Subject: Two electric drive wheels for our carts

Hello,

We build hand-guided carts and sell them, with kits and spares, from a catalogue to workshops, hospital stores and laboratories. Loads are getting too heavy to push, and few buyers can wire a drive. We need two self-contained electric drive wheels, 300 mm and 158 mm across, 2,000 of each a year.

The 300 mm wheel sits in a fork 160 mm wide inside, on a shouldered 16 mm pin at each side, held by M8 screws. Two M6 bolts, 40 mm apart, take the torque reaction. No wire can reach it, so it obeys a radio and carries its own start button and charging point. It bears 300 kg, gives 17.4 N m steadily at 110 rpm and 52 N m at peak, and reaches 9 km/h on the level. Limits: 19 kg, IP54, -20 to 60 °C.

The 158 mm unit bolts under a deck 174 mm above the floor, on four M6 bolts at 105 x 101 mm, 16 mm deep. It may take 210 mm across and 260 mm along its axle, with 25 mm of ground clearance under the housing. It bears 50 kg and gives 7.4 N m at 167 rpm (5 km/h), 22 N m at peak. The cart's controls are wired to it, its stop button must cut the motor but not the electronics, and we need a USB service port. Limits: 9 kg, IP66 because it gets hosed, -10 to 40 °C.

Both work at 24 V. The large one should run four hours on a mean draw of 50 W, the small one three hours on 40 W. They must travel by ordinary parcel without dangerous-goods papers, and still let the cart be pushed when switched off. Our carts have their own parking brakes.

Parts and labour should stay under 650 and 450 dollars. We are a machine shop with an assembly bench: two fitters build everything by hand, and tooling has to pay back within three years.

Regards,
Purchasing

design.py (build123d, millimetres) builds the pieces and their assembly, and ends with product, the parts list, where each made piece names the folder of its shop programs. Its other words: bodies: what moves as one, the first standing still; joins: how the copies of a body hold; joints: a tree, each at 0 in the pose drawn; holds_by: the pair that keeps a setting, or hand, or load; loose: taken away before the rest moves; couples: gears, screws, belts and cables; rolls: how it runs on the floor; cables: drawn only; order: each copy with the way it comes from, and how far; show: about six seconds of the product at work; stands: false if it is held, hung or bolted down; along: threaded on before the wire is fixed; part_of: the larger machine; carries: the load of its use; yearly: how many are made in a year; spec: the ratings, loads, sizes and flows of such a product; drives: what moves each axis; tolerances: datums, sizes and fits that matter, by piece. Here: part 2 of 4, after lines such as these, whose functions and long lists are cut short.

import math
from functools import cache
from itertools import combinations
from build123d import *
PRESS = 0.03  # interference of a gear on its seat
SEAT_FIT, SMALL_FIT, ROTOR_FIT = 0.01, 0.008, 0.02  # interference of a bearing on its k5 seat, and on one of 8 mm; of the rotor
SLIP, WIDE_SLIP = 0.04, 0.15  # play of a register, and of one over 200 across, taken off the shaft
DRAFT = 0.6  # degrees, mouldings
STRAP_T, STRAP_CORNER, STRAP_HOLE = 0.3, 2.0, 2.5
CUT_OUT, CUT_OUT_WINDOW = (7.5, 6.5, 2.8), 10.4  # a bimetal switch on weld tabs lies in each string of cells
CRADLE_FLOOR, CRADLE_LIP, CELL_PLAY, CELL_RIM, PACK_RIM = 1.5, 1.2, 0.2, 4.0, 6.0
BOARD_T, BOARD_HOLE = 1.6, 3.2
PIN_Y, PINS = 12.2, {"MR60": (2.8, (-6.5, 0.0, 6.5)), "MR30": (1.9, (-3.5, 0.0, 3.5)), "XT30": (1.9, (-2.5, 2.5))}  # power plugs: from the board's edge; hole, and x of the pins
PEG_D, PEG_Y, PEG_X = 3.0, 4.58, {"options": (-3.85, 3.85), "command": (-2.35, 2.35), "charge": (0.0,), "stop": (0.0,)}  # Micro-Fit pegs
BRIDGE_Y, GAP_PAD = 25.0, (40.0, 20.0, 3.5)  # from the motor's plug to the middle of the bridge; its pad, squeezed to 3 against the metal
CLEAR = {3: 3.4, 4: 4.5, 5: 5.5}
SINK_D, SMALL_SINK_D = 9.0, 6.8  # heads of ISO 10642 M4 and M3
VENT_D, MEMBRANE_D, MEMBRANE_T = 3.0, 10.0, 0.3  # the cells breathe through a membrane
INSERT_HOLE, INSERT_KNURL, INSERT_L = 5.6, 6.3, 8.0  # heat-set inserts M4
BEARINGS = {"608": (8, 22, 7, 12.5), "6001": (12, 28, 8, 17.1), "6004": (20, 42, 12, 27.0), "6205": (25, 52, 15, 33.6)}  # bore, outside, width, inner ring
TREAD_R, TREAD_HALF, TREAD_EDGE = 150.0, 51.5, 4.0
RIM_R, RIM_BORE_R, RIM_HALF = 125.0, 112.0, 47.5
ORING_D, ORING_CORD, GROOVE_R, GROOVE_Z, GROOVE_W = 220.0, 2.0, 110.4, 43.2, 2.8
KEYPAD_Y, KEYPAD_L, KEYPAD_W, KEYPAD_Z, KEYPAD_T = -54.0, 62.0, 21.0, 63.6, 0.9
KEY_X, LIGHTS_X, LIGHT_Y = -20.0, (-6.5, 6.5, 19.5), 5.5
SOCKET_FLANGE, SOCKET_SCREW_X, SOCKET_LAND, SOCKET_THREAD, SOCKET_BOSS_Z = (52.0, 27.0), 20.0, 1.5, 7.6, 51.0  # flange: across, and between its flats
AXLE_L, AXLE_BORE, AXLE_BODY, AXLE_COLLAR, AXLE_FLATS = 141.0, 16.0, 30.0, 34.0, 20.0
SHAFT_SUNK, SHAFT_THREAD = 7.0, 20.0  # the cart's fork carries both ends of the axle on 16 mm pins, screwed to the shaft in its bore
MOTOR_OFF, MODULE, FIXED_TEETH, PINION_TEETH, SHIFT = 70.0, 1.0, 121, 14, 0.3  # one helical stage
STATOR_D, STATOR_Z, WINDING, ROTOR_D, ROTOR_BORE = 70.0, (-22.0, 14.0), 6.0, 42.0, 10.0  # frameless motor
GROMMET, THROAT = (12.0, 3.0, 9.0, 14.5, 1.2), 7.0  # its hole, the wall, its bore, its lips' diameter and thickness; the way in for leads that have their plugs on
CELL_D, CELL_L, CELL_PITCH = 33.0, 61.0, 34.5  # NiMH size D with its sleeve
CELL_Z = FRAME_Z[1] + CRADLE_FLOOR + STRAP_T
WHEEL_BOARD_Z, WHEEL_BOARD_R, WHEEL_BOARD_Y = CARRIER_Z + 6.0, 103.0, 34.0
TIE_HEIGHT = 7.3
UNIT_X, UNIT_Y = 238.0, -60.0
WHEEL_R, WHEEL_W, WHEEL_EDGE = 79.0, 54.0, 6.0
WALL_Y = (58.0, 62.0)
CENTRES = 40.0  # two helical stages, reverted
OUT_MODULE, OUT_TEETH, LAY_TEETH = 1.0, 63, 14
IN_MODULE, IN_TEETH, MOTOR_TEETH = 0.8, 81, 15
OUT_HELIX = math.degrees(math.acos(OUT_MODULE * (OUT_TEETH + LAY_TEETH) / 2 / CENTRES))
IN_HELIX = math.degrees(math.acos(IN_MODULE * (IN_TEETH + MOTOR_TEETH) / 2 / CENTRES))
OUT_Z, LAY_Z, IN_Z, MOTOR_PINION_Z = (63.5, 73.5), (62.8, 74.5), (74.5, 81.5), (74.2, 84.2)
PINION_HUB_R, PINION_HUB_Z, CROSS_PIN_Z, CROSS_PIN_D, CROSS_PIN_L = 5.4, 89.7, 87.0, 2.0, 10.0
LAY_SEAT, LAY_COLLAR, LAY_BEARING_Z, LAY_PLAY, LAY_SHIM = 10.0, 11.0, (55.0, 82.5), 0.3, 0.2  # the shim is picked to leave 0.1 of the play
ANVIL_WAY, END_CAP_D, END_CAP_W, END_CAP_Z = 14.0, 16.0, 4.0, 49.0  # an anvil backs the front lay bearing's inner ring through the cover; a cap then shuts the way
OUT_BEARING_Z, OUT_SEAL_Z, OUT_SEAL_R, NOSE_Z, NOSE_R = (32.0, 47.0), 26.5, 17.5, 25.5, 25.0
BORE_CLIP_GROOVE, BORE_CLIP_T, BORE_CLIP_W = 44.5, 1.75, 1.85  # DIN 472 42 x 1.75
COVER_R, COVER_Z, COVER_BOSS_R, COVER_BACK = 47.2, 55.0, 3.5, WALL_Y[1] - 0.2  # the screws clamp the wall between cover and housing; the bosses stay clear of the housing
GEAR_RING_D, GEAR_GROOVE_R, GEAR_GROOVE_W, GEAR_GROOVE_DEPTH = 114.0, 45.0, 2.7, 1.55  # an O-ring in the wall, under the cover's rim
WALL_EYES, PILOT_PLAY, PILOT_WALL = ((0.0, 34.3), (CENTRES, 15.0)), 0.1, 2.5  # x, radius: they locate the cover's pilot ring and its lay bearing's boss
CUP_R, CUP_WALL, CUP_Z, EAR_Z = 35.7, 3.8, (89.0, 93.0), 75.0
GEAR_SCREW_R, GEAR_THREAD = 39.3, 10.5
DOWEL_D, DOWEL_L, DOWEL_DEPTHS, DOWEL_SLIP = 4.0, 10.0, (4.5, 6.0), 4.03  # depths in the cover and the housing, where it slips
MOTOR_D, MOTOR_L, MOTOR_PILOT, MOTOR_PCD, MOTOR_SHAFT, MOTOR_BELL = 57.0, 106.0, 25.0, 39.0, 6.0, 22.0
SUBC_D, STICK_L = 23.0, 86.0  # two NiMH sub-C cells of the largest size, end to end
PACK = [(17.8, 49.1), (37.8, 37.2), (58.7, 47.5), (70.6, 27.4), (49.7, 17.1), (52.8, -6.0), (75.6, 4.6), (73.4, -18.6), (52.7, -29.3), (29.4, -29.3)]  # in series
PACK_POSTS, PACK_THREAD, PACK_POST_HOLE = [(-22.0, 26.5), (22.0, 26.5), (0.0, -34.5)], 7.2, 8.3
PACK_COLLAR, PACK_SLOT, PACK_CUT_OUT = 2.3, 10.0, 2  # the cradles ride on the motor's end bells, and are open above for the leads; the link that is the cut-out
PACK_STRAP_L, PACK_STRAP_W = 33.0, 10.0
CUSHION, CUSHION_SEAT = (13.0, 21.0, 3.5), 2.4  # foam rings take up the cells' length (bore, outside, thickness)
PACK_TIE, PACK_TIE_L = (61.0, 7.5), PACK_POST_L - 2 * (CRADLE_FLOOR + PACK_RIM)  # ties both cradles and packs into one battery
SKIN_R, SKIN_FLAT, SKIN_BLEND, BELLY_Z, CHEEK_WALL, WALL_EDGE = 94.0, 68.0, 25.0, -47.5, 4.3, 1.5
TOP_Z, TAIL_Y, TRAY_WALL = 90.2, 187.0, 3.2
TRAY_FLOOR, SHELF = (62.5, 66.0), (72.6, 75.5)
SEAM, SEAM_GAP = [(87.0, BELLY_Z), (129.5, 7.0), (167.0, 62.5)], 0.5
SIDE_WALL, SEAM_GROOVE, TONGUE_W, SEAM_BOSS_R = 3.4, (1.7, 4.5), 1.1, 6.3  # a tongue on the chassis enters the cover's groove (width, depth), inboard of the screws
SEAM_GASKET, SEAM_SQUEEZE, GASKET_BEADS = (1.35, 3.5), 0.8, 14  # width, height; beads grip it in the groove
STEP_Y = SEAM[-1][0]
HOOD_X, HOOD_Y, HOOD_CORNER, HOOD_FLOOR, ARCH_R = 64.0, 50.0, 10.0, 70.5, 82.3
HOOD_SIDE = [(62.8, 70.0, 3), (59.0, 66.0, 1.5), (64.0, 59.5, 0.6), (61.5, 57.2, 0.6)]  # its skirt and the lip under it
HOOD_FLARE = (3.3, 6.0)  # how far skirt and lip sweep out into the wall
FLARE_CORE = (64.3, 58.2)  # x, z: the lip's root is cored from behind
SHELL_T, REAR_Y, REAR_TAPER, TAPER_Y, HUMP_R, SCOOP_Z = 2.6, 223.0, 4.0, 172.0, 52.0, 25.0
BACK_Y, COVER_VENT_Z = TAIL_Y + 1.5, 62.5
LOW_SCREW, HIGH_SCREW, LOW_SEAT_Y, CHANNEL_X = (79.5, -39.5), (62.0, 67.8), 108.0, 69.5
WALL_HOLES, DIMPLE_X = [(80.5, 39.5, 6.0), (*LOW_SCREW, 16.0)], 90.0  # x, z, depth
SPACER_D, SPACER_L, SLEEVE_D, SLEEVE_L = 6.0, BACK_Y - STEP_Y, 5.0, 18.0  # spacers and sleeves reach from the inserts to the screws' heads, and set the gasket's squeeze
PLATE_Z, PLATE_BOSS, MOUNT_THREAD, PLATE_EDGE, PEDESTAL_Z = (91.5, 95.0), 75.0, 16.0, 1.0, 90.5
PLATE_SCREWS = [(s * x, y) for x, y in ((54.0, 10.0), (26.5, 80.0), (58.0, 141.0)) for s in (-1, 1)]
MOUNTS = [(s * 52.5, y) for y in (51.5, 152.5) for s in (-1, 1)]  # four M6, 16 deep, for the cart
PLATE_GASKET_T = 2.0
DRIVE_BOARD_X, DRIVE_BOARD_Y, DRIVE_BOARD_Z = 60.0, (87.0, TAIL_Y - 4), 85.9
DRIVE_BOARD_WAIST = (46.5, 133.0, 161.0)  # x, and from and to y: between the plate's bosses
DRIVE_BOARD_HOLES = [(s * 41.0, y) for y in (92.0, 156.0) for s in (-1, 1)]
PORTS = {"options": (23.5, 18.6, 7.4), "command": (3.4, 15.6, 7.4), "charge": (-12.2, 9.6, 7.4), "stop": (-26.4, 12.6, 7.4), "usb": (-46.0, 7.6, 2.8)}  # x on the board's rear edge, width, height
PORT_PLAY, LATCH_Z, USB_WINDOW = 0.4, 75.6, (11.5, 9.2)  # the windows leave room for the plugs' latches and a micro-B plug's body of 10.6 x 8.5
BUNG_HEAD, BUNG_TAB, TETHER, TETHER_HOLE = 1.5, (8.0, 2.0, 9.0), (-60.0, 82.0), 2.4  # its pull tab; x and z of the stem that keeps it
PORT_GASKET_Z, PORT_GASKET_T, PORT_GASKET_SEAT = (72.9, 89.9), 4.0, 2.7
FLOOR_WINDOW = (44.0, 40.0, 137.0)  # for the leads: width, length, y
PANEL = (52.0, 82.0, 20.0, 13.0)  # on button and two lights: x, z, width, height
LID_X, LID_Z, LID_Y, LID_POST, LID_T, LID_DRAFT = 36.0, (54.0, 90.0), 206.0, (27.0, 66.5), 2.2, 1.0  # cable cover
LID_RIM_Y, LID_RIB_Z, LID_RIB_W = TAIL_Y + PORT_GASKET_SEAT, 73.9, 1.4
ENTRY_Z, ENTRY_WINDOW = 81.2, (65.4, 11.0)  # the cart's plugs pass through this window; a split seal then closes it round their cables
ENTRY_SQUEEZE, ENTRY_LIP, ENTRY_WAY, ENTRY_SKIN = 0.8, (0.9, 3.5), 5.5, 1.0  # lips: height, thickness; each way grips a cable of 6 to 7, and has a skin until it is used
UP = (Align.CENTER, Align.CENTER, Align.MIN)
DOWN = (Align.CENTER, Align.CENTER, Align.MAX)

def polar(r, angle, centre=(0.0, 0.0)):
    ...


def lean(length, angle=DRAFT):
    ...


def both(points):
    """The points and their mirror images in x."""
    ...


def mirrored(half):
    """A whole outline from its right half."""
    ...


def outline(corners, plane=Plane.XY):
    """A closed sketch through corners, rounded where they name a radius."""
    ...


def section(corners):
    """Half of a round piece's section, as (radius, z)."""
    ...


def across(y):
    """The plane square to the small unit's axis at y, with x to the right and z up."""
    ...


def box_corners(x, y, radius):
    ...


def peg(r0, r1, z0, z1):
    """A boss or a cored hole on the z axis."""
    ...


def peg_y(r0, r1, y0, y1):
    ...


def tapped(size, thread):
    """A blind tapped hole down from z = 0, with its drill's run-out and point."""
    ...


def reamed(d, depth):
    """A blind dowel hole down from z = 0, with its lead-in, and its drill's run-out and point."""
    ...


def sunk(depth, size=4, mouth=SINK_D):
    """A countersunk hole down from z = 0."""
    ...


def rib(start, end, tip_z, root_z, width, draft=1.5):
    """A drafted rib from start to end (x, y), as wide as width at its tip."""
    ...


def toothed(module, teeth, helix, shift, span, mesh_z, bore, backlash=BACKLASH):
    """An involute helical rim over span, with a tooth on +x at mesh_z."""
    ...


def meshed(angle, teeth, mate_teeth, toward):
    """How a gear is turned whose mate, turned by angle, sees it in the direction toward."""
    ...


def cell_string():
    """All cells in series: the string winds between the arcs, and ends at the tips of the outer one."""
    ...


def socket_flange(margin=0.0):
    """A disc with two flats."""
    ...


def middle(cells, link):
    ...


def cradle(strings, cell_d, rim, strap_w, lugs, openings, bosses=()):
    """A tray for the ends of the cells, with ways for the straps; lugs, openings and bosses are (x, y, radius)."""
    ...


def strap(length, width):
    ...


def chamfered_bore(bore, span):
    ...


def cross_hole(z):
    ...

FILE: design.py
def make_motor_pinion():
    # It slides on the motor's shaft and is pinned through its hub.
    with BuildPart() as part:
        add(toothed(IN_MODULE, MOTOR_TEETH, -IN_HELIX, SHIFT, MOTOR_PINION_Z, sum(IN_Z) / 2, 0))
        add(peg(PINION_HUB_R, PINION_HUB_R, MOTOR_PINION_Z[1], PINION_HUB_Z))
        add(chamfered_bore(MOTOR_SHAFT, (MOTOR_PINION_Z[0], PINION_HUB_Z)), mode=Mode.SUBTRACT)
        add(cross_hole(CROSS_PIN_Z), mode=Mode.SUBTRACT)
    return part.part


def lay_shaft_ends():
    """The outside before the teeth, and behind them."""
    journal, seat, width = (BEARINGS["608"][0] + SMALL_FIT) / 2, (LAY_SEAT + PRESS) / 2, BEARINGS["608"][2]
    front, rear = LAY_BEARING_Z
    return ([(journal - 0.4, front), (journal, front + 0.6), (journal, front + width), (LAY_COLLAR / 2, front + width), (LAY_COLLAR / 2, LAY_Z[0])],
            [(seat, LAY_Z[1]), (seat, rear - 0.6), (seat - 0.3, rear), (journal, rear), (journal, rear + width - 0.6), (journal - 0.4, rear + width)])


def make_lay_shaft():
    with BuildPart() as part:
        add(toothed(OUT_MODULE, LAY_TEETH, OUT_HELIX, SHIFT, LAY_Z, sum(OUT_Z) / 2, 0))
        for side in lay_shaft_ends():
            revolve(section([(0, side[0][1]), *side, (0, side[-1][1])]), Axis.Z)
    return part.part


def gear_screws():
    waist = (CENTRES / 2, math.sqrt(GEAR_SCREW_R ** 2 - CENTRES ** 2 / 4))
    return [(x, s * y) for x, y in (polar(GEAR_SCREW_R, 135), waist, polar(GEAR_SCREW_R, 32, (CENTRES, 0))) for s in (-1, 1)]


def gear_dowels():
    return [(-GEAR_SCREW_R, 0.0), polar(GEAR_SCREW_R, -85, (CENTRES, 0))]


def nose_bore():
    r, front = BEARINGS["6004"][1] / 2, OUT_BEARING_Z[0]
    return [(r + 0.4, COVER_BACK), (r, COVER_BACK - 0.4), (r, front), (OUT_SEAL_R + 0.4, front), (OUT_SEAL_R, front - 0.4), (OUT_SEAL_R, OUT_SEAL_Z), (14.0, OUT_SEAL_Z), (14.0, NOSE_Z)]


def lay_pocket(mouth, floor, fit=0.0):
    """The seat of a 608, with a relief under its inner ring."""
    r, way = (BEARINGS["608"][1] - fit) / 2, math.copysign(1, floor - mouth)
    with BuildPart() as part:
        revolve(section([(0, mouth), (r + 0.4, mouth), (r, mouth + 0.4 * way), (r, floor), (r - 2, floor), (r - 2, floor + 0.6 * way), (0, floor + 0.6 * way)]), Axis.Z)
    return part.part.translate((CENTRES, 0, 0))


def end_cap_seat():
    r, shoulder = END_CAP_D / 2, END_CAP_Z + END_CAP_W
    return [(r + 0.4, END_CAP_Z), (r, END_CAP_Z + 0.4), (r, shoulder), (ANVIL_WAY / 2, shoulder), (ANVIL_WAY / 2, LAY_BEARING_Z[0])]


BORE_CLIP_Z = OUT_BEARING_Z[1] + BEARINGS["6004"][2] + 0.1


def cover_lands(top):
    """What stands on the gear cover's flange and reaches through the wall: pilot ring, bearing bosses, and those of the screws and dowels."""
    front, ((_, pilot), (_, lay)) = WALL_Y[0], ((x, r - PILOT_PLAY) for x, r in WALL_EYES)
    with BuildPart() as part:
        revolve(section([(pilot - PILOT_WALL, front), (pilot, front), (pilot - 0.05, COVER_BACK - 0.6), (pilot - 0.6, top), (pilot - PILOT_WALL + 0.2, top)]), Axis.Z)
        add(peg(NOSE_R + 0.6, NOSE_R + 0.4, front, top))
        add(rib((NOSE_R - 2.5, 0), (NOSE_R + 4, 0), top, front, 14.0))
        with Locations((CENTRES, 0)):
            add(peg(lay, lay - 0.1, front, top))
        with Locations(*gear_screws(), *gear_dowels()):
            add(peg(COVER_BOSS_R, COVER_BOSS_R - 0.1, front, top))
    return part.part


def make_gear_cover(machined=True):
    front, back = WALL_Y[0], COVER_BACK
    with BuildPart() as part:
        extrude(round_both_shafts(COVER_R).moved(Pos(0, 0, front)), COVER_Z - front, taper=3)
        fillet(part.edges().group_by(Axis.Z)[0], 1.2)
        revolve(section([(0, NOSE_Z), (NOSE_R - 4, NOSE_Z), (NOSE_R, OUT_BEARING_Z[0] - 2), (NOSE_R + 0.6, front), (0, front)]), Axis.Z)
        for a in range(60, 301, 60):
            loft([outline([(NOSE_R - 1, -w), (r, -w), (r, w), (NOSE_R - 1, w)], Plane.XY.offset(z).rotated((0, 0, a))) for z, r, w in ((36, NOSE_R + 1, 1.1), (COVER_Z + 1, 34, 1.7))])
        with Locations((CENTRES, 0)):
            add(peg(13.6, 14.6, COVER_Z - 3, COVER_Z + 1))
            add(peg(11.0, 11.3, END_CAP_Z, COVER_Z - 3))
            add(round_part([(0, END_CAP_Z), *end_cap_seat(), (0, LAY_BEARING_Z[0])]), mode=Mode.SUBTRACT)
        add(cover_lands(back))
        revolve(section([(0, back), *nose_bore(), (0, NOSE_Z)]), Axis.Z, mode=Mode.SUBTRACT)
        add(lay_pocket(back, LAY_BEARING_Z[0], SEAT_FIT), mode=Mode.SUBTRACT)
        if machined:
            add(peg(BORE_CLIP_GROOVE / 2, BORE_CLIP_GROOVE / 2, BORE_CLIP_Z, BORE_CLIP_Z + BORE_CLIP_W), mode=Mode.SUBTRACT)
            with Locations(*[Location((*p, COVER_Z), (180, 0, 0)) for p in gear_screws()]):
                add(sunk(back - COVER_Z), mode=Mode.SUBTRACT)
            with Locations(*[(*p, back) for p in gear_dowels()]):
                add(reamed(DOWEL_D, DOWEL_DEPTHS[0]), mode=Mode.SUBTRACT)
    return part.part


def round_both_shafts(r):
    with BuildSketch() as sketch:
        with Locations((CENTRES / 2, 0)):
            SlotCenterToCenter(CENTRES, 2 * r)
    return sketch.sketch


def motor_screws():
    return [polar(MOTOR_PCD / 2, 45 + 90 * k) for k in range(4)]


def make_gear_housing(machined=True):
    rim, (floor, back) = WALL_Y[1], CUP_Z
    slope = lean(back - rim, 1.2)
    with BuildPart() as part:
        with Locations((0, 0), (CENTRES, 0)):
            add(peg(CUP_R + CUP_WALL, CUP_R + CUP_WALL - slope, rim, back))
        with Locations(*gear_screws(), *gear_dowels()):
            add(peg(4.5, 4.1, rim, EAR_Z + 1.5))
        with Locations((0, 0), (CENTRES, 0)):
            add(peg(CUP_R, CUP_R - slope, rim, floor), mode=Mode.SUBTRACT)
        with Locations((CENTRES, 0)):
            add(peg(14.4, 14.8, LAY_BEARING_Z[1], floor))
        with Locations(*[(x, -z) for x, z in PACK_POSTS]):
            add(peg(3.8, 4.0, floor - 6.5, floor + 1))
        add(lay_pocket(LAY_BEARING_Z[1], LAY_BEARING_Z[1] + BEARINGS["608"][2] + LAY_PLAY), mode=Mode.SUBTRACT)
        add(peg(MOTOR_PILOT / 2, MOTOR_PILOT / 2, floor - 1, back), mode=Mode.SUBTRACT)
        if machined:
            with Locations(*[Location((*p, rim), (180, 0, 0)) for p in gear_screws()]):
                add(tapped(4, GEAR_THREAD), mode=Mode.SUBTRACT)
            with Locations(*[Location((*p, rim), (180, 0, 0)) for p in gear_dowels()]):
                add(reamed(DOWEL_SLIP, DOWEL_DEPTHS[1]), mode=Mode.SUBTRACT)
            with Locations(*[Location((*p, floor), (180, 0, 0)) for p in motor_screws()]):
                add(sunk(back - floor), mode=Mode.SUBTRACT)
            with Locations(*[(x, -z, back) for x, z in PACK_POSTS]):
                add(tapped(4, PACK_THREAD), mode=Mode.SUBTRACT)
    return part.part


def packs():
    return [[(s * x, z) for x, z in PACK] for s in (-1, 1)]


def make_pack_cradle():
    strings, bore = packs(), MOTOR_D / 2 + CELL_PLAY
    lugs = [(0, 0, 39.0), *((*p, 7.5) for p in PACK_POSTS), *both([(38.0, -12.0, 12.0), (32.0, 22.0, 12.0)])]
    openings = [(0, 0, bore), *((*p, PACK_POST_HOLE / 2) for p in PACK_POSTS), *((*c, CUSHION[0] / 2) for s in strings for c in (s[0], s[-1])), *((*middle(s, PACK_CUT_OUT), CUT_OUT_WINDOW / 2) for s in strings)]
    with BuildPart() as part:
        add(cradle(strings, SUBC_D, PACK_RIM, PACK_STRAP_W, lugs, openings, [(0, 0, bore + PACK_COLLAR), *both([(*PACK_TIE, 3.6)])]))
        add(rib((0, 0), (0, SKIN_R), 0, CRADLE_FLOOR + PACK_RIM, PACK_SLOT, DRAFT), mode=Mode.SUBTRACT)
        with Locations(*[Location(p, (180, 0, 0)) for p in both([(*PACK_TIE, 0)])]):
            add(sunk(CRADLE_FLOOR + PACK_RIM, 3, SMALL_SINK_D), mode=Mode.SUBTRACT)
    return part.part


def make_pack_strap():
    return strap(PACK_STRAP_L, PACK_STRAP_W)


# ---------------------------------------------------------------- small unit: housing
def skin(y, inset, belly):
    """The housing's section at y: round cheeks, a flat belly, and a blend into the tray's flat sides."""
    r, centre = SKIN_R - inset, Vector(SKIN_FLAT + SKIN_BLEND, math.sqrt((SKIN_R + SKIN_BLEND) ** 2 - (SKIN_FLAT + SKIN_BLEND) ** 2))
    with BuildSketch(across(y)) as sketch:
        with BuildLine():
            foot, waist, neck = Vector(math.sqrt(r * r - belly * belly), belly), centre.normalized() * r, Vector(SKIN_FLAT - inset, centre.Y)
            flip = lambda p: Vector(-p.X, p.Y)
            hollow = centre + (waist + neck - centre * 2).normalized() * (SKIN_BLEND + inset)
            top = Vector(neck.X, PLATE_Z[1])
            Line(flip(foot), foot)
            ThreePointArc(foot, (r, 0), waist)
            ThreePointArc(waist, hollow, neck)
            Polyline(neck, top, flip(top), flip(neck))
            ThreePointArc(flip(neck), flip(hollow), flip(waist))
            ThreePointArc(flip(waist), (-r, 0), flip(foot))
        make_face()
    return sketch.sketch


def taper(y):
    return lean(y - WALL_Y[0])


def drafted_skin(y0, y1, wall=0.0, way=1):
    """The housing's outside between y0 and y1, or a room wall inside it; a negative way lets the room widen to the rear."""
    with BuildPart() as part:
        loft([skin(y, wall + way * taper(y), BELLY_Z + wall + way * taper(y)) for y in (y0, y1)], ruled=True)
    return part.part


def behind_seam(shift=0.0):
    """All that lies behind the curved seam and under the tray's shelf."""
    (y0, z0), (y1, z1), (y2, z2) = ((y + shift, z) for y, z in SEAM)
    far = REAR_Y + 60
    with BuildPart() as part:
        with BuildSketch(Plane.YZ):
            with BuildLine():
                ThreePointArc((y0, z0), (y1, z1), (y2, z2))
                Polyline((y2, z2), (y2, SHELF[0]), (far, SHELF[0] + lean(far - y2)), (far, z0 - 60), (y0, z0 - 60), (y0, z0))
            make_face()
        extrude(amount=2 * SKIN_R, both=True)
    return part.part


def plan(inset=0.0):
    """The outline of the plate and of the tray under it."""
    side = lambda y: SKIN_FLAT - taper(y) - inset
    shoulder = WALL_Y[0] + WALL_EDGE
    return mirrored([(HOOD_X - lean(HOOD_Y) - inset, inset, HOOD_CORNER - inset), (HOOD_X - inset, HOOD_Y + inset / 4, 10), (side(shoulder), shoulder + inset / 4, 6), (side(TAIL_Y), TAIL_Y - inset, max(2.5 - inset, 1))])


def prism_y(corners, y0, y1, draft=0.0):
    """A shape across the unit drawn from y0 to y1; a positive draft narrows it on the way."""
    with BuildPart() as part:
        sketch = outline(corners, across(y0))
        extrude(sketch, abs(y1 - y0), dir=(0, math.copysign(1, y1 - y0), 0), taper=draft)
    return part.part


def screw_corner(place, r):
    """The corner of the section that holds a screw of the battery cover, out to r round it."""
    x, z = place
    inner = (x - math.copysign(r, x), z - math.copysign(r, z))
    outer = (math.copysign(110, x), math.copysign(100, z))
    return [(*inner, r), (outer[0], inner[1]), outer, (inner[0], outer[1])]


def seam_line(offset_by=0.0):
    """The middle of the cover's edge as seen from behind, or a line so far outside it."""
    slope = (taper(STEP_Y) - taper(SEAM[0][0])) / (SEAM[-1][1] - BELLY_Z)  # the seam leans back, and the housing is drafted
    drop, lip, y = slope * SKIN_R, taper(SEAM[0][0]) + SIDE_WALL, SEAM[0][0] - 1
    room = skin(y, lip - slope * BELLY_Z, BELLY_Z + lip + drop).moved(Pos(0, 0, -drop))
    room -= outline(box_corners((-100, 100), (SHELF[0] - 0.3 - SIDE_WALL, 110), 1), across(y))
    room -= [outline(screw_corner(p, SEAM_BOSS_R), across(y)) for p in both([LOW_SCREW, HIGH_SCREW])]
    return room.wire().offset_2d(SIDE_WALL / 2 + offset_by)


def seam_strip(width, near, far, beads=()):
    """A strip all round the middle of the seam, from near to far behind the chassis' edge; beads are (x, z, radius)."""
    with BuildPart() as part:
        extrude(Face(seam_line(width / 2), [seam_line(-width / 2)]), STEP_Y - SEAM[0][0] + 8, dir=(0, 1, 0))
        for x, z, r in beads:
            add(peg_y(r, r, SEAM[0][0], STEP_Y + 7).translate((x, 0, z)))
        add(behind_seam(near), mode=Mode.INTERSECT)
        add(behind_seam(far), mode=Mode.SUBTRACT)
    return part.part


def pocket(corners, floor, top=TOP_Z):
    with BuildPart() as part:
        extrude(outline(corners, Plane.XY.offset(top)), top - floor, dir=(0, 0, -1), taper=DRAFT)
    return part.part


def hood_section(y):
    """Skirt and lip, drafted toward the front and flared into the wall."""
    less, run = lean(max(HOOD_Y - y, 0)), max(y - HOOD_Y, 0) / (WALL_Y[0] + 0.4 - HOOD_Y)
    skirt, lip = HOOD_FLARE[0] * run - less, HOOD_FLARE[1] * run ** 2
    top, crease, nose, heel = HOOD_SIDE
    return outline(mirrored([(HOOD_X + skirt, TOP_Z), (top[0] + 1.3 * skirt, *top[1:]), (crease[0] + 1.3 * skirt + 0.3 * lip, *crease[1:]), (nose[0] + 1.3 * min(skirt, 0) + lip, nose[1] - 0.6 * lip, nose[2]),
                             (heel[0] + 0.8 * lip, heel[1] + 1.3 * less - 0.9 * lip, heel[2]), (40.0, 70.0 + 1.3 * less)]), across(y))


def hood():
    """The mudguard over the wheel, before its pockets are sunk."""
    front = WALL_Y[0]
    with BuildPart() as part:
        loft([hood_section(0), hood_section(HOOD_Y)], ruled=True)
        loft([hood_section(HOOD_Y + (front + 0.4 - HOOD_Y) * k / 3) for k in range(4)])
        for s in (-1, 1):
            with BuildSketch(Plane.XY.offset(HOOD_SIDE[1][1] + 1)):
                with Locations((s * HOOD_X, 0)):
                    Rectangle(2 * HOOD_CORNER + 1.4, 2 * HOOD_CORNER)
                with Locations((s * (HOOD_X - HOOD_CORNER - 0.7), HOOD_CORNER)):
                    Circle(HOOD_CORNER + 0.3, mode=Mode.SUBTRACT)
            extrude(amount=30, mode=Mode.SUBTRACT)
        add(peg_y(ARCH_R + lean(front), ARCH_R, 0, front + 1), mode=Mode.SUBTRACT)
    return part.part


def tray_pockets():
    """What is sunk from above: the hood's pockets and the board's tray, less their bosses."""
    x, t = HOOD_X - 1.2 - TRAY_WALL, TRAY_WALL
    inner = lambda y: SKIN_FLAT - taper(y) - t
    with BuildPart() as part:
        for y0, y1, corner in ((t, 27.0, HOOD_CORNER - t), (29.5, WALL_Y[0] - 0.4, 2.0)):
            add(pocket(mirrored([(x, y0, corner), (x, y1, 2.0)]), HOOD_FLOOR))
            add(pocket(mirrored([(x - 3.1, y0, max(corner - 3.1, 2.0)), (x - 3.1, y1, 2.0)]), HOOD_FLOOR - 8))
        add(pocket(mirrored([(x - 1, HOOD_Y - 5), (x + 5, WALL_Y[0] - 0.4, 1.0)]), HOOD_FLOOR + 2.5))
        add(pocket(mirrored([(x - 4.6, HOOD_Y - 2), (x + 2.4, WALL_Y[0] - 0.4, 1.0)]), HOOD_FLOOR - 10))
        add(peg_y(ARCH_R + 3.2 + lean(WALL_Y[0]), ARCH_R + 3.2, 0, WALL_Y[0]), mode=Mode.SUBTRACT)
        add(pocket(mirrored([(inner(WALL_Y[1]), WALL_Y[1] - 0.4, 2), (inner(STEP_Y), STEP_Y - t, 2)]), TRAY_FLOOR[1]))
        for s in (-1, 1):  # gutters thin the floor where it meets the cheeks
            add(pocket([(s * u, y, 1) for u, y in ((inner(132) - 4, 63), (inner(63) + 0.3, 63), (inner(132) + 0.3, 132), (inner(132) - 4, 132))][::s], TRAY_FLOOR[1] - 1.8))
        add(pocket(mirrored([(inner(STEP_Y - 8) - 0.05, STEP_Y - 8), (inner(TAIL_Y), TAIL_Y - t, 1.5)]), SHELF[1]))
        for u, y in PLATE_SCREWS:  # the walls are relieved round the bosses
            with Locations((u, y)):
                add(peg(6.4, 6.6, HOOD_FLOOR + 0.5 if y < HOOD_Y else TRAY_FLOOR[1], TOP_Z))
                add(peg(5.2, 4.9, HOOD_FLOOR - 9, TOP_Z), mode=Mode.SUBTRACT)
        with Locations(*DRIVE_BOARD_HOLES):
            add(peg(3.4, 3.1, TRAY_FLOOR[1], DRIVE_BOARD_Z), mode=Mode.SUBTRACT)
        for s in (-1, 1):
            add(rib((s * HIGH_SCREW[0], STEP_Y - 12.5), (s * HIGH_SCREW[0], STEP_Y), HIGH_SCREW[1] + 5.3, TRAY_FLOOR[1] - 1, 11.0), mode=Mode.SUBTRACT)
    return part.part

def chassis_room():
    """The room behind the wall, less its ribs and bosses."""
    back, x = WALL_Y[1], SKIN_R + 5
    ribs = [((-70, -50), (-70, 65)), ((-50, -50), (-50, 65)), ((-90, 50), (90, 50)), *(((-95, z), (-50, z)) for z in (-25, 0, 25)), *(((u, 50), (u, 65)) for u in (-25, 0, 25, 50))]
    with BuildPart() as part:
        add(drafted_skin(back, TAIL_Y, CHEEK_WALL, -0.9))
        extrude(outline([(back - 1, TRAY_FLOOR[0] - 0.3), (TAIL_Y, TRAY_FLOOR[0] - 0.3 + lean(TAIL_Y - back + 1)), (TAIL_Y, 100), (back - 1, 100)], Plane.YZ), x, both=True, mode=Mode.SUBTRACT)
        for a, b in ribs:
            add(rib((a[0], -a[1]), (b[0], -b[1]), back + 9, back - 1, 2.0, 1).rotate(Axis.X, -90), mode=Mode.SUBTRACT)
        for place, y in ((LOW_SCREW, LOW_SEAT_Y), (HIGH_SCREW, STEP_Y + 1)):
            add([prism_y(screw_corner(p, SEAM_BOSS_R - 1.05), y, back - 1, -DRAFT) for p in both([place])], mode=Mode.SUBTRACT)
        for u, z, _ in both(WALL_HOLES[:1]):
            add(peg_y(4.6, 4.5, back - 1, back + 5).translate((u, 0, z)), mode=Mode.SUBTRACT)
        add([peg_y(1.8, 2.0, WALL_Y[0] - 0.5, back + 0.5).translate((u, 0, z)) for u, z in both([FLARE_CORE])])
    return part.part


def wall_openings():
    """The ways through the wall for the gear cover's bosses and the output gear."""
    with BuildPart() as part:
        for x, y, r in (*((x, 0, r) for x, r in WALL_EYES), *((*p, COVER_BOSS_R + 0.15) for p in gear_screws() + gear_dowels())):
            add(peg_y(r, r + 0.1, *WALL_Y).translate((x, 0, -y)))
    return part.part


def wall_holes():
    """The O-ring's groove and the small holes in the wall's face."""
    groove = round_both_shafts(GEAR_GROOVE_R + GEAR_GROOVE_W / 2) - round_both_shafts(GEAR_GROOVE_R - GEAR_GROOVE_W / 2)
    with BuildPart() as part:
        extrude(across(WALL_Y[0]) * groove, GEAR_GROOVE_DEPTH, dir=(0, 1, 0))
        for x, z, depth in both(WALL_HOLES):
            add(peg_y(2.4, 2.4 - lean(depth), WALL_Y[0], WALL_Y[0] + depth).translate((x, 0, z)))
        for x in (-DIMPLE_X, DIMPLE_X):
            add(peg_y(1.9, 1.4, WALL_Y[0], WALL_Y[0] + 1).translate((x, 0, 0)))
    return part.part


LOW_INSERT_Y = LOW_SEAT_Y - SLEEVE_L


def port_window(name):
    x, w, _ = PORTS[name]
    return box_corners((x - w / 2 - PORT_PLAY, x + w / 2 + PORT_PLAY), (LATCH_Z, DRIVE_BOARD_Z + PORT_PLAY), 0.5)


def usb_window(margin=0.0):
    (x, _, height), w, h = PORTS["usb"], USB_WINDOW[0] / 2 + margin, USB_WINDOW[1] / 2 + margin
    z = DRIVE_BOARD_Z - height / 2
    return box_corners((x - w, x + w), (z - h, z + h), 1.5 + margin)


def rear_holes():
    """Seats of the cover's inserts, the sockets' windows, and the ways for the panel's tail and the bung's stem."""
    r = INSERT_HOLE / 2
    with BuildPart() as part:
        for x, z in both([LOW_SCREW]):
            add(peg_y(2.3, 2.4, LOW_SEAT_Y - 31.5, LOW_INSERT_Y - INSERT_L).translate((x, 0, z)))
            add(peg_y(r, r, LOW_INSERT_Y - INSERT_L - 1, LOW_INSERT_Y).translate((x, 0, z)))
            add(peg_y(INSERT_KNURL / 2 + 0.05, INSERT_KNURL / 2 + 0.2, LOW_INSERT_Y, LOW_SEAT_Y - 6).translate((x, 0, z)))
        for x, z in both([HIGH_SCREW]):
            add(peg_y(r, r, STEP_Y - INSERT_L - 2, STEP_Y).translate((x, 0, z)))
        for window in (*map(port_window, PEG_X), usb_window()):
            add(prism_y(window, TAIL_Y, TAIL_Y - TRAY_WALL - 0.3, 1.5))
        add(prism_y(box_corners((PANEL[0] - 5, PANEL[0] + 5), (PANEL[1] - 1.5, PANEL[1] + 1.5), 0.8), TAIL_Y, TAIL_Y - TRAY_WALL - 0.3, 3))
        add(peg_y(TETHER_HOLE / 2, TETHER_HOLE / 2 + 0.1, TAIL_Y - TRAY_WALL - 0.3, TAIL_Y).translate((TETHER[0], 0, TETHER[1])))
    return part.part


def floor_window():
    w, length, y = FLOOR_WINDOW
    return pocket(box_corners((-w / 2, w / 2), (y - length / 2, y + length / 2), 4), TRAY_FLOOR[0] - 1, TRAY_FLOOR[1] + 1)


def tray_holes():
    """Seats of the plate's inserts over their cored bosses, and the pilots of the board's screws."""
    with BuildPart() as part:
        for x, y in PLATE_SCREWS:
            with Locations((x, y)):
                add(peg(INSERT_HOLE / 2, INSERT_HOLE / 2, PLATE_Z[0] - INSERT_L - 1, PLATE_Z[0]))
                add(peg(2.4, 2.6, TRAY_FLOOR[1] + (1 if y < HOOD_Y else -1), PLATE_Z[0] - INSERT_L))
        with Locations(*DRIVE_BOARD_HOLES):
            add(peg(1.0, 1.2, TRAY_FLOOR[1], DRIVE_BOARD_Z))
    return part.part


def make_chassis():
    with BuildPart() as part:
        add(drafted_skin(WALL_Y[0], TAIL_Y))
        fillet(part.faces().sort_by(Axis.Y)[0].edges().filter_by(lambda e: abs(e.center().X) > 1), WALL_EDGE)
        split(bisect_by=Plane.XY.offset(TOP_Z), keep=Keep.BOTTOM)
        add(chassis_room(), mode=Mode.SUBTRACT)
        add(behind_seam(), mode=Mode.SUBTRACT)
        add(seam_strip(TONGUE_W, -0.5, SEAM_GAP + SEAM_GROOVE[1] - SEAM_GASKET[1] + SEAM_SQUEEZE))
        add(hood())
        for hollow in (tray_pockets(), wall_openings(), wall_holes(), rear_holes(), floor_window()):
            add(hollow, mode=Mode.SUBTRACT)
        with Locations(*PLATE_SCREWS):
            add(peg(4.9, 4.8, TOP_Z, PLATE_Z[0]))
        add(tray_holes(), mode=Mode.SUBTRACT)
    return part.part


def cover_body(wall, y0, y1, bend=TAPER_Y, draw_in=REAR_TAPER):
    """The battery cover's outside, or its room: flush with the cheeks at the seam, drawn in from bend toward the rear."""
    ring_at = lambda y: skin(y, wall + taper(y) + draw_in * (max(y - bend, 0) / (REAR_Y - bend)) ** 2, BELLY_Z + wall + taper(y))
    top = lambda y: SHELF[0] - 0.3 - wall - lean(y - STEP_Y)
    with BuildPart() as part:
        loft([ring_at(y0), ring_at(bend)], ruled=True)
        loft([ring_at(bend + (y1 - bend) * k / 3) for k in range(4)])
        extrude(outline([(y0 - 1, top(y0 - 1)), (y1 + 1, top(y1 + 1)), (y1 + 1, 100), (y0 - 1, 100)], Plane.YZ), SKIN_R, both=True, mode=Mode.SUBTRACT)
    return part.part


def scoop(wall):
    """The hollow on each side of the motor's hump, where the cart's cables lie."""
    y, z, x = BACK_Y - wall, SCOOP_Z - wall, SKIN_R + 5
    with BuildPart() as part:
        extrude(outline([(y, z, 3 + wall), (REAR_Y + 2, z - lean(REAR_Y + 2 - y, 1.5)), (REAR_Y + 2, 100), (y, 100)], Plane.YZ), x, both=True)
        if not wall:
            add(peg_y(87.5, 88.0, y - 1, REAR_Y + 3), mode=Mode.INTERSECT)
            extrude(outline([(y, 54.0), (REAR_Y + 2, z - 2), (REAR_Y + 2, 100), (y, 100)], Plane.YZ), x, both=True)
        add(peg_y(HUMP_R - wall, HUMP_R - wall - 2, y - 1, REAR_Y + 3), mode=Mode.SUBTRACT)
    return part.part


def channels(wall):
    """The two ways along the belly's edges to the lower screws."""
    x, z = CHANNEL_X - wall, LOW_SCREW[1] + 4.3 + wall
    with BuildPart() as part:
        for s in (-1, 1):
            add(prism_y([(s * x, z, 4.3 + wall), (s * 100, z), (s * 100, -60), (s * x, -60)], LOW_SEAT_Y - wall, REAR_Y + 1, -DRAFT))
    return part.part


def cover_room():
    with BuildPart() as part:
        add(cover_body(SIDE_WALL, SEAM[0][0] - 6, REAR_Y - SHELL_T, BACK_Y, REAR_TAPER + SHELL_T - SIDE_WALL))
        add(scoop(SHELL_T), mode=Mode.SUBTRACT)
        add(channels(2.2), mode=Mode.SUBTRACT)
        for place, y0, y1 in ((LOW_SCREW, SEAM[0][0] - 2, LOW_SEAT_Y - 1), (HIGH_SCREW, STEP_Y - 4, BACK_Y)):
            add([prism_y(screw_corner(p, SEAM_BOSS_R - 0.1), y0, y1, -DRAFT) for p in both([place])], mode=Mode.SUBTRACT)
    return part.part


def cover_groove():
    """For tongue and gasket. Its walls are drafted from the seam's chord."""
    (y0, z0), _, (y1, z1) = SEAM
    chord = lambda back: Plane((0, y0 + back, z0), x_dir=(1, 0, 0), z_dir=(0, z1 - z0, y0 - y1))
    with BuildPart() as part:
        for side, mode in ((1, Mode.ADD), (-1, Mode.SUBTRACT)):
            loft([seam_section(side * (SEAM_GROOVE[0] / 2 - lean(back - SEAM_GROOVE[1], 0.8)), chord(back)) for back in (-9, 10)], ruled=True, mode=mode)
        add(behind_seam(SEAM_GAP + SEAM_GROOVE[1]), mode=Mode.SUBTRACT)
    return part.part


def seam_section(offset_by, plane):
    with BuildPart() as part:
        extrude(Face(seam_line(offset_by)), REAR_Y, dir=(0, 1, 0), both=True)
        split(bisect_by=plane)
    return part.faces().filter_by(plane)[0]


def cover_holes():
    """For its four screws with their sleeves and spacers, and the vent."""
    with BuildPart() as part:
        for x, z in both([LOW_SCREW]):
            add(peg_y(SLEEVE_D / 2 + 0.3, SLEEVE_D / 2 + 0.1, SEAM[0][0], LOW_SEAT_Y).translate((x, 0, z)))
        for x, z in both([HIGH_SCREW]):
            add(peg_y(SPACER_D / 2 + 0.25, SPACER_D / 2 + 0.05, STEP_Y, BACK_Y).translate((x, 0, z)))
        add(peg_y(VENT_D / 2 + 0.1, VENT_D / 2, BACK_Y - SHELL_T, BACK_Y).translate((0, 0, COVER_VENT_Z)))
    return part.part


def make_battery_cover():
    with BuildPart() as part:
        add(cover_body(0, SEAM[0][0] - 2, REAR_Y))
        fillet(part.faces().sort_by(Axis.Y)[-1].edges().filter_by(lambda e: e.center().Z < 20), 2.5)
        for hollow in (scoop(0), channels(0), cover_room(), cover_groove(), cover_holes(), peg_y(42.0, 42.3, REAR_Y - 0.5, REAR_Y)):
            add(hollow, mode=Mode.SUBTRACT)
        add(behind_seam(SEAM_GAP), mode=Mode.INTERSECT)
        for x, z in both([LID_POST]):
            add(peg_y(5.3, 5.1, BACK_Y, LID_Y).translate((x, 0, z)))
            add(peg_y(INSERT_HOLE / 2, INSERT_HOLE / 2 + lean(INSERT_L + 1), LID_Y - INSERT_L - 1, LID_Y).translate((x, 0, z)), mode=Mode.SUBTRACT)
            add(peg_y(2.5, 2.6, BACK_Y, LID_Y - INSERT_L).translate((x, 0, z)), mode=Mode.SUBTRACT)
    return part.part


def make_cover_gasket():
    # A silicone loop in the cover's groove, squeezed by 23 % under the tongue
    floor, line = SEAM_GAP + SEAM_GROOVE[1], seam_line()
    beads = [((line @ (k / GASKET_BEADS)).X, (line @ (k / GASKET_BEADS)).Z, SEAM_GROOVE[0] / 2 + 0.1) for k in range(GASKET_BEADS)]
    return seam_strip(SEAM_GASKET[0], floor - SEAM_GASKET[1], floor, beads)


def cable_cover_room():
    with BuildPart() as part:
        add(prism_y(mirrored([(LID_X - LID_T, LID_Z[0] - 3), (LID_X - LID_T, LID_Z[1] - LID_T, 0.8)]), LID_RIM_Y, LID_Y, LID_DRAFT))
        add(rib((-LID_X, -LID_RIB_Z), (LID_X, -LID_RIB_Z), LID_RIM_Y, LID_Y, LID_RIB_W, 1).rotate(Axis.X, -90), mode=Mode.SUBTRACT)
    return part.part


def entry_window(margin=0.0):
    w, h = (size / 2 + margin for size in ENTRY_WINDOW)
    return box_corners((-w, w), (ENTRY_Z - h, ENTRY_Z + h), 1 + margin)


def make_cable_cover():
    # Its rim and rib shut the sockets in, and two heels keep it from tipping on its screws. The cart's cables leave through the seal in its back.
    with BuildPart() as part:
        add(prism_y(mirrored([(LID_X, LID_Z[0]), (LID_X, LID_Z[1], 3)]), LID_RIM_Y, LID_Y + LID_T, LID_DRAFT))
        add(cable_cover_room(), mode=Mode.SUBTRACT)
        add(prism_y(entry_window(), LID_Y, LID_Y + LID_T, -LID_DRAFT), mode=Mode.SUBTRACT)
        for x, z in both([(LID_X - LID_T / 2, LID_Z[0] + 3)]):
            add(prism_y(box_corners((x - 1, x + 1), (z - 2.5, z + 2.5), 0.5), LID_RIM_Y, BACK_Y, 3))
        for x, z in both([LID_POST]):
            add(peg_y(CLEAR[4] / 2, CLEAR[4] / 2, LID_Y, LID_Y + LID_T).translate((x, 0, z)), mode=Mode.SUBTRACT)
    return part.part


def make_cable_seal():
    # One half of the seal, split at z = 0, with a way behind each socket
    (w, h), (high, thick) = (size / 2 + ENTRY_SQUEEZE for size in ENTRY_WINDOW), ENTRY_LIP
    block = lambda more, y0, y1: prism_y(mirrored([(w + more, 0), (w + more, h + more, 1.8 + more)]), y0, y1)
    with BuildPart() as part:
        add(block(0, -LID_T / 2, LID_T / 2))
        for s in (-1, 1):
            add(block(high, s * LID_T / 2, s * (LID_T / 2 + thick)))
            for name in PEG_X:
                add(peg_y(ENTRY_WAY / 2, ENTRY_WAY / 2, s * ENTRY_SKIN / 2, s * (LID_T / 2 + thick)).translate((PORTS[name][0], 0, 0)), mode=Mode.SUBTRACT)
    return part.part


def make_mounting_plate(machined=True):
    low, top = PLATE_Z
    with BuildPart() as part:
        extrude(outline(plan(), Plane.XY.offset(low)), top - low, dir=(0, 0, 1), taper=3)
        fillet(part.faces().sort_by()[-1].edges(), PLATE_EDGE)
        with BuildSketch(Plane.XY.offset(low)):
            with Locations((0, DRIVE_BOARD_Y[0] + BRIDGE_Y)):
                RectangleRounded(GAP_PAD[0] + 4, GAP_PAD[1] + 4, 2)
        extrude(amount=PEDESTAL_Z - low, taper=10)
        with Locations(*MOUNTS):
            add(peg(4.9, 5.4, PLATE_BOSS, low))
        if machined:
            with Locations((0, 0, top)):
                with Locations(*PLATE_SCREWS):
                    add(sunk(top - low), mode=Mode.SUBTRACT)
                with Locations(*MOUNTS):
                    add(tapped(6, MOUNT_THREAD), mode=Mode.SUBTRACT)
                    add(peg(2.5, 4.5, -2, 0), mode=Mode.SUBTRACT)
    return part.part


def gasket_windows():
    inner = lambda y: SKIN_FLAT - taper(y) - TRAY_WALL - 0.3
    x = HOOD_X - 4.2
    return [mirrored([(x, 3.4, HOOD_CORNER - 3.4), (x, WALL_Y[0], 2)]), mirrored([(inner(WALL_Y[1]), WALL_Y[1], 2), (inner(TAIL_Y), TAIL_Y - TRAY_WALL - 0.3, 2)])]


def make_plate_gasket():
    # Closed-cell foam, squeezed by 35 % when the plate sits on its bosses.
    with BuildPart() as part:
        extrude(outline(plan(0.1)), PLATE_GASKET_T, dir=(0, 0, 1))
        for window in gasket_windows():
            extrude(outline(window), PLATE_GASKET_T, dir=(0, 0, 1), mode=Mode.SUBTRACT)
    return part.part


def port_gasket_outlines():
    """Its edge and its window."""
    outer, inner = LID_X - 0.3, LID_X - 3.3
    return box_corners((-outer, outer), PORT_GASKET_Z, 2), box_corners((-inner, inner), (LATCH_Z, DRIVE_BOARD_Z), 0.8)


def make_socket_gasket():
    # Closed-cell foam round the sockets, squeezed by a third under the cable cover
    edge, window = port_gasket_outlines()
    with BuildPart() as part:
        extrude(outline(edge), PORT_GASKET_T, dir=(0, 0, 1))
        extrude(outline(window), PORT_GASKET_T, dir=(0, 0, 1), mode=Mode.SUBTRACT)
    return part.part


def make_usb_bung():
    # Shuts the service socket's window; a tab to pull it by, and a strap to the stem that keeps it
    (left, low, _), _, (right, high, _), _ = usb_window()
    (x, z), (width, thick, length), r, back = TETHER, BUNG_TAB, TETHER_HOLE / 2, TAIL_Y - TRAY_WALL - 0.3
    mid = ((left + right) / 2, (low + high) / 2)
    with BuildPart() as part:
        add(prism_y(usb_window(0.3), TAIL_Y, TAIL_Y - 2.8, 3))
        add(prism_y(box_corners((left - 1.2, right + 1.2), (low - 1, high + 1), 2), TAIL_Y, TAIL_Y + BUNG_HEAD, 3))
        add(prism_y(box_corners((mid[0] - width / 2, mid[0] + width / 2), (mid[1] - thick / 2, mid[1] + thick / 2), 0.6), TAIL_Y + BUNG_HEAD, TAIL_Y + BUNG_HEAD + length, 1))
        add(prism_y(box_corners((x, left), (z - 1.3, z + 1.3), 0.3), TAIL_Y, TAIL_Y + 1, 3))
        stem = round_part([(0, back - 2.2), (r - 0.3, back - 2.2), (r + 0.7, back - 0.3), (r + 0.7, back), (r + 0.25, back), (r + 0.25, TAIL_Y), (r + 1.4, TAIL_Y), (r + 1.3, TAIL_Y + BUNG_HEAD), (0, TAIL_Y + BUNG_HEAD)])
        add(stem.rotate(Axis.X, -90).translate((x, 0, z)))
    return part.part


def make_drive_board():
    with BuildPart() as part:
        (front, rear), (waist, start, end) = DRIVE_BOARD_Y, DRIVE_BOARD_WAIST
        side = [(DRIVE_BOARD_X, front, 1), (DRIVE_BOARD_X, start, 1), (waist, start, 2), (waist, end, 2), (DRIVE_BOARD_X, end, 1), (DRIVE_BOARD_X, rear, 1)]
        extrude(outline(mirrored(side)), BOARD_T, dir=(0, 0, 1))
        pins = [(x, front + PIN_Y) for x in PINS["MR30"][1]]
        pegs = [(x - PORTS[port][0], rear - PEG_Y) for port in PEG_X for x in PEG_X[port]]
        for d, places in ((BOARD_HOLE, DRIVE_BOARD_HOLES), (PINS["MR30"][0], pins), (PEG_D, pegs)):
            with Locations(*places):
                Cylinder(d / 2, BOARD_T, align=UP, mode=Mode.SUBTRACT)
    return part.part


# ---------------------------------------------------------------- bought parts
def round_part(corners):
    with BuildPart() as part:
        revolve(section(corners), Axis.Z)
    return part.part


def ring(bore, outside, width):
    return round_part([(bore / 2, 0), (outside / 2, 0), (outside / 2, width), (bore / 2, width)])


def screw(size, length, head, socket):
    """Shank down from z = 0; head is the half section above the shank, socket is across flats and depth."""
    r, top = size / 2, head[-1][1]
    with BuildPart() as part:
        revolve(section([(0, -length), (r - 0.45, -length), (r, 0.45 - length), *head, (0, top)]), Axis.Z)
        with BuildSketch(Plane.XY.offset(top)):
            RegularPolygon(socket[0] / 2, 6, major_radius=False)
        extrude(amount=-socket[1], mode=Mode.SUBTRACT)
    return part.part


def cap_screw(size, length):
    r, key = {3: (2.75, 2.5), 4: (3.5, 3), 5: (4.25, 4)}[size]
    return screw(size, length, [(size / 2, 0), (r, 0), (r, 0.9 * size), (r - 0.09 * size, size)], (key, 0.55 * size))


def washer_screw(size, length):
    """A socket screw with a captive wide washer, whose underside is at z = 0."""
    return screw(size, length - 1, [(size / 2, 0), (1.5 * size, 0), (1.5 * size, 1), (0.88 * size, 1), (0.88 * size, 1 + 0.9 * size), (0.79 * size, 1 + size)], (0.75 * size, 0.55 * size))


def button_screw(size, length):
    head = [(r * size, z * size) for r, z in ((0.5, 0), (0.95, 0), (0.95, 0.08), (0.74, 0.4), (0.38, 0.55))]
    return screw(size, length, head, (size / 2 + 0.5, 0.33 * size))


def pan_screw(size, length):
    r, h = {2.9: (2.75, 2.4), 3: (2.8, 2.4), 4: (4.0, 3.1)}[size]
    return screw(size, length, [(size / 2, 0), (r, 0), (r, 0.45 * h), (0.6 * r, h)], (0.7 * size, 0.55 * h))


def sunk_screw(size, length):
    return screw(size, length, [(size / 2, -0.62 * size), (1.12 * size, 0)], (size / 2 + 0.5, 0.44 * size))


def set_screw(size, length):
    return screw(size, length, [(size / 2, 0)], (size / 2, 0.39 * length))


def inner_ring(number):
    bore, _, width, shoulder = BEARINGS[number]
    return ring(bore, shoulder, width)


def outer_ring(number):
    _, outside, width, shoulder = BEARINGS[number]
    r, eye = outside / 2, shoulder / 2 + 0.3
    return round_part([(eye, 0), (r - 0.3, 0), (r, 0.3), (r, width - 0.3), (r - 0.3, width), (eye, width)])


def shaft_seal(bore, outside, width):
    """Its closed face is at z = width."""
    r, rim = bore / 2, outside / 2
    return round_part([(rim - 1.5, 0), (rim, 0), (rim, width), (r + 2.2, width), (r + 1.6, width - 0.6), (r, width - 0.6), (r, 1), (r + 1.8, 1), (r + 1.8, width - 1.8), (rim - 1.5, width - 1.8)])


def end_cap():
    """Its closed face is at z = 0."""
    r, wall = END_CAP_D / 2, 1.2
    return round_part([(0, 0), (r, 0), (r, END_CAP_W - 0.4), (r - 0.3, END_CAP_W), (r - wall, END_CAP_W), (r - wall, wall), (0, wall)])


def o_ring():
    with BuildPart() as part:
        Torus((GROOVE_R + RIM_BORE_R) / 2, ORING_CORD / 2)  # as stretched into its groove
    return part.part


def gear_ring():
    with BuildPart() as part:
        path = round_both_shafts(GEAR_GROOVE_R).wire()
        with BuildSketch(Plane(path @ 0, z_dir=path % 0)):
            Circle(ORING_CORD / 2)
        sweep(path=path)
    return part.part


def grommet():
    """Its wall lies from z = 0 up."""
    hole, wall, bore, lips, t = GROMMET
    return round_part([(bore / 2, -t), (lips / 2, -t, 0.8), (lips / 2, 0), (hole / 2, 0), (hole / 2, wall), (lips / 2, wall), (lips / 2, wall + t, 0.8), (bore / 2, wall + t)])


def parallel_key(key):
    """It lies on x = 0 and runs along z from 0."""
    with BuildPart() as part:
        with BuildSketch(Plane.YZ):
            with Locations((0, key[2] / 2)):
                SlotOverall(key[2], key[0], rotation=90)
        extrude(amount=key[1])
    return part.part


def circlip(seat, width, thickness, eye=2.0):
    """Open on +x, with two eyes; a negative width is for a bore."""
    r = seat / 2
    with BuildPart() as part:
        add(ring(*sorted((seat, seat + 2 * width)), thickness))
        with Locations(*(polar(r + math.copysign(eye + 0.1, width), s * 85 * eye / r) for s in (-1, 1))):
            Cylinder(eye, thickness, align=UP)
            Cylinder(0.42 * eye, thickness, align=UP, mode=Mode.SUBTRACT)
        Box(seat, 1.2 * eye, thickness, align=(Align.MIN, Align.CENTER, Align.MIN), mode=Mode.SUBTRACT)
    return part.part


def dowel():
    r = DOWEL_D / 2
    return round_part([(0, 0), (r - 0.4, 0), (r, 0.4), (r, DOWEL_L - 0.4), (r - 0.4, DOWEL_L), (0, DOWEL_L)])


def hex_standoff(length):
    with BuildPart() as part:
        with BuildSketch():
            RegularPolygon(3.5, 6, major_radius=False)
        extrude(amount=length)
        Cylinder(2, 6, align=DOWN)
        add(peg(2, 2, length - 9, length), mode=Mode.SUBTRACT)
    return part.part


def round_standoff(length):
    return round_part([(0, 8), (1.5, 8), (1.5, 0), (2.5, 0), (2.5, length), (1.5, length), (1.5, length - 8), (0, length - 8)])


def cable_tie():
    """On its adhesive mount; the lead runs along y."""
    with BuildPart() as part:
        Box(12.5, 12.5, 3.2, align=UP)
        with Locations(Location((0, 1.25, TIE_HEIGHT), (90, 0, 0))):
            add(ring(6.8, 8.8, 2.5))
    return part.part


def stator():
    (z0, z1), bore, r = STATOR_Z, ROTOR_D / 2 + 0.5, STATOR_D / 2
    return round_part([(bore, z0), (bore + 1, z0), (bore + 1, z0 - WINDING, 2), (r - 2.5, z0 - WINDING, 2), (r - 2.5, z0), (r, z0), (r, z1), (r - 2.5, z1), (r - 2.5, z1 + WINDING, 2), (bore + 1, z1 + WINDING, 2), (bore + 1, z1), (bore, z1)])


def cell(d, length, count=1):
    waists = [p for k in range(1, count) for p in ((d / 2, k * length / count - 1), (d / 2 - 1, k * length / count), (d / 2, k * length / count + 1))]
    return round_part([(0, 0), (d / 2, 0, 1), *waists, (d / 2, length, 1), (0, length)])


def keypad():
    with BuildPart() as part:
        with BuildSketch():
            SlotOverall(KEYPAD_L, KEYPAD_W)
        extrude(amount=KEYPAD_T)
        with BuildSketch(Plane.XY.offset(KEYPAD_T)):
            with Locations(*((x, LIGHT_Y) for x in LIGHTS_X)):
                RectangleRounded(7.5, 9, 3)
            with Locations(*((x, -3.5) for x in LIGHTS_X)):
                Circle(1.8)
        extrude(amount=0.3)
    return part.part


def keypad_button():
    with BuildPart() as part:
        with BuildSketch():
            SlotOverall(15, 13, rotation=90)
        extrude(amount=0.3)
        with Locations((0, 1.5)):
            add(peg(4.5, 3, 0.3, 0.8))
    return part.part


def charging_socket():
    """Its turned flange has two spot faces for the screws, and its mouth a key."""
    rim = SOCKET_FLANGE[0] / 2 + 1
    with BuildPart() as part:
        revolve(section([(0, -16), (10, -16), (10, 0), (rim, 0), (rim, 1.8), (12, 3.4), (8, 3.4, 0.5), (8, -8), (0, -8)]), Axis.Z)
        extrude(socket_flange(), 17, both=True, mode=Mode.INTERSECT)
        with Locations(*both([(SOCKET_SCREW_X, 0)])):
            add([peg(CLEAR[4] / 2, CLEAR[4] / 2, 0, SOCKET_LAND), peg(5, 5, SOCKET_LAND, 4)], mode=Mode.SUBTRACT)
        with Locations((0, 0, -8)), PolarLocations(4.5, 7):
            Cylinder(0.5, 7, align=UP)
        with Locations((*polar(8, 45), -8)):
            Cylinder(1.2, 11, align=UP)
    return part.part


def through_shaft():
    """Tapped M8 at both ends."""
    r, length = (AXLE_BORE - SLIP) / 2, AXLE_L - 2 * SHAFT_SUNK
    end = [(0, SHAFT_THREAD), (4, SHAFT_THREAD), (4, 0.5), (4.5, 0), (r - 0.5, 0), (r, 0.5)]
    return round_part([*end, *((u, length - z) for u, z in reversed(end))])


def cut_out(length, width):
    """Its tabs take the place of a strap."""
    with BuildPart() as part:
        with BuildSketch():
            RectangleRounded(length, width, STRAP_CORNER)
        extrude(amount=STRAP_T)
        with Locations((0, 0, STRAP_T)):
            Box(*CUT_OUT, align=UP)
    return part.part


def motor_case():
    """Its flange is at z = 0 and its encoder at the far end."""
    r, pilot, eye = MOTOR_D / 2, (MOTOR_PILOT - SLIP) / 2, MOTOR_SHAFT / 2 + 0.05
    with BuildPart() as part:
        revolve(section([(eye, -2), (pilot, -2), (pilot, 0), (r - 0.5, 0), (r, 0.5), (r, MOTOR_BELL), (r - 0.4, MOTOR_BELL + 1), (r - 0.4, MOTOR_L - MOTOR_BELL - 1), (r, MOTOR_L - MOTOR_BELL),
                         (r, MOTOR_L - 1), (r - 1, MOTOR_L), (22, MOTOR_L), (22, MOTOR_L + 12, 2), (0, MOTOR_L + 12),
                         (0, MOTOR_L + 6.5), (eye, MOTOR_L + 6.5), (eye, MOTOR_L - 14), (15.5, MOTOR_L - 14), (15.5, 14), (eye, 14)]), Axis.Z)
        with Locations(*motor_screws()):
            Cylinder(2, 10, align=UP, mode=Mode.SUBTRACT)
    return part.part


def motor_rotor():
    r, tip = (MOTOR_SHAFT - SEAT_FIT) / 2, MOTOR_PINION_Z[0] - CUP_Z[1]
    with BuildPart() as part:
        revolve(section([(0, tip), (r - 0.3, tip), (r, tip + 0.5), (r, 14.3), (15, 14.3), (15, MOTOR_L - 14.3), (r, MOTOR_L - 14.3), (r, MOTOR_L + 6), (0, MOTOR_L + 6)]), Axis.Z)
        add(cross_hole(CROSS_PIN_Z - CUP_Z[1]), mode=Mode.SUBTRACT)
    return part.part


def slab(x, y, z):
    with BuildPart() as part:
        Box(x, y, z, align=UP)
    return part.part


def edge_plug(width, height, behind, ahead):
    """A board's socket with its keyed plug; the board's edge is at y = 0 and the lead leaves toward -y."""
    with BuildPart() as part:
        Box(width, behind, height, align=(Align.CENTER, Align.MIN, Align.MIN))
        with Locations((0, 0, 0.4)):
            Box(width - 1, ahead, height - 0.8, align=(Align.CENTER, Align.MAX, Align.MIN))
    return part.part


def port(name, depth, columns, rows):
    """An empty socket whose mouth at y = 0 faces +y."""
    _, width, height = PORTS[name]
    with BuildPart() as part:
        Box(width, depth, height, align=(Align.CENTER, Align.MAX, Align.MIN))
        w, h = (width - 1.4) / columns, (height - 1.4) / rows
        with Locations(Location((0, 0, height / 2), (90, 0, 0))), GridLocations(w, h, columns, rows):
            Box(w - 0.5, h - 0.5, depth - 2, align=UP, mode=Mode.SUBTRACT)
    return part.part


def button_panel():
    with BuildPart() as part:
        with BuildSketch():
            SlotOverall(*PANEL[2:])
        extrude(amount=0.8)
        with Locations((-3.5, 0)):
            add(peg(4, 3, 0.8, 1.4))
        with Locations((5, 2.5), (5, -2.5)):
            add(peg(1.3, 1, 0.8, 1.1))
    return part.part


# ---------------------------------------------------------------- places
LARGE = Location((0, 0, TREAD_R), (90, 0, 0))
UNIT = Location((UNIT_X, UNIT_Y, WHEEL_R))
AXIAL = UNIT * Rot(-90, 0, 0)
OVER = Rot(0, 180, 0)
MOTOR = LARGE * Pos(0, -MOTOR_OFF)
PINION = MOTOR * Rot(0, 0, meshed(0, FIXED_TEETH, PINION_TEETH, -90))
KEY_UP = -90.0
LAY_TURN = meshed(KEY_UP, OUT_TEETH, LAY_TEETH, 0)
OUTPUT = AXIAL * Rot(0, 0, KEY_UP)
LAY = AXIAL * Pos(CENTRES, 0) * Rot(0, 0, LAY_TURN)
ROTOR = AXIAL * Rot(0, 0, meshed(LAY_TURN, IN_TEETH, MOTOR_TEETH, 180))
WHEEL_EDGE_PLACE = LARGE * Pos(0, WHEEL_BOARD_Y, WHEEL_BOARD_Z + BOARD_T)


def squeezed(low, high, thickness):
    """Where a soft piece of this free thickness starts when it lies between low and high."""
    return (low + high - thickness) / 2


def along(x, z, y):
    """On the small unit's axis direction, with z pointing to the rear."""
    return AXIAL * Pos(x, -z, y)


def hanging(x, y):
    """On the drive board's lower face."""
    return UNIT * Pos(x, y, DRIVE_BOARD_Z) * OVER

def at_port(name):
    return hanging(PORTS[name][0], DRIVE_BOARD_Y[1])


def strap_places(cells, front, rear):
    """Straps join the cells in series, at their two ends in turn."""
    return [Location(((a[0] + b[0]) / 2, (a[1] + b[1]) / 2, rear if k % 2 else front), math.degrees(math.atan2(b[1] - a[1], b[0] - a[0]))) for k, (a, b) in enumerate(zip(cells, cells[1:]))]


CELL_LINKS = [LARGE * place for place in strap_places(cell_string(), CELL_Z - STRAP_T, CELL_Z + CELL_L)]
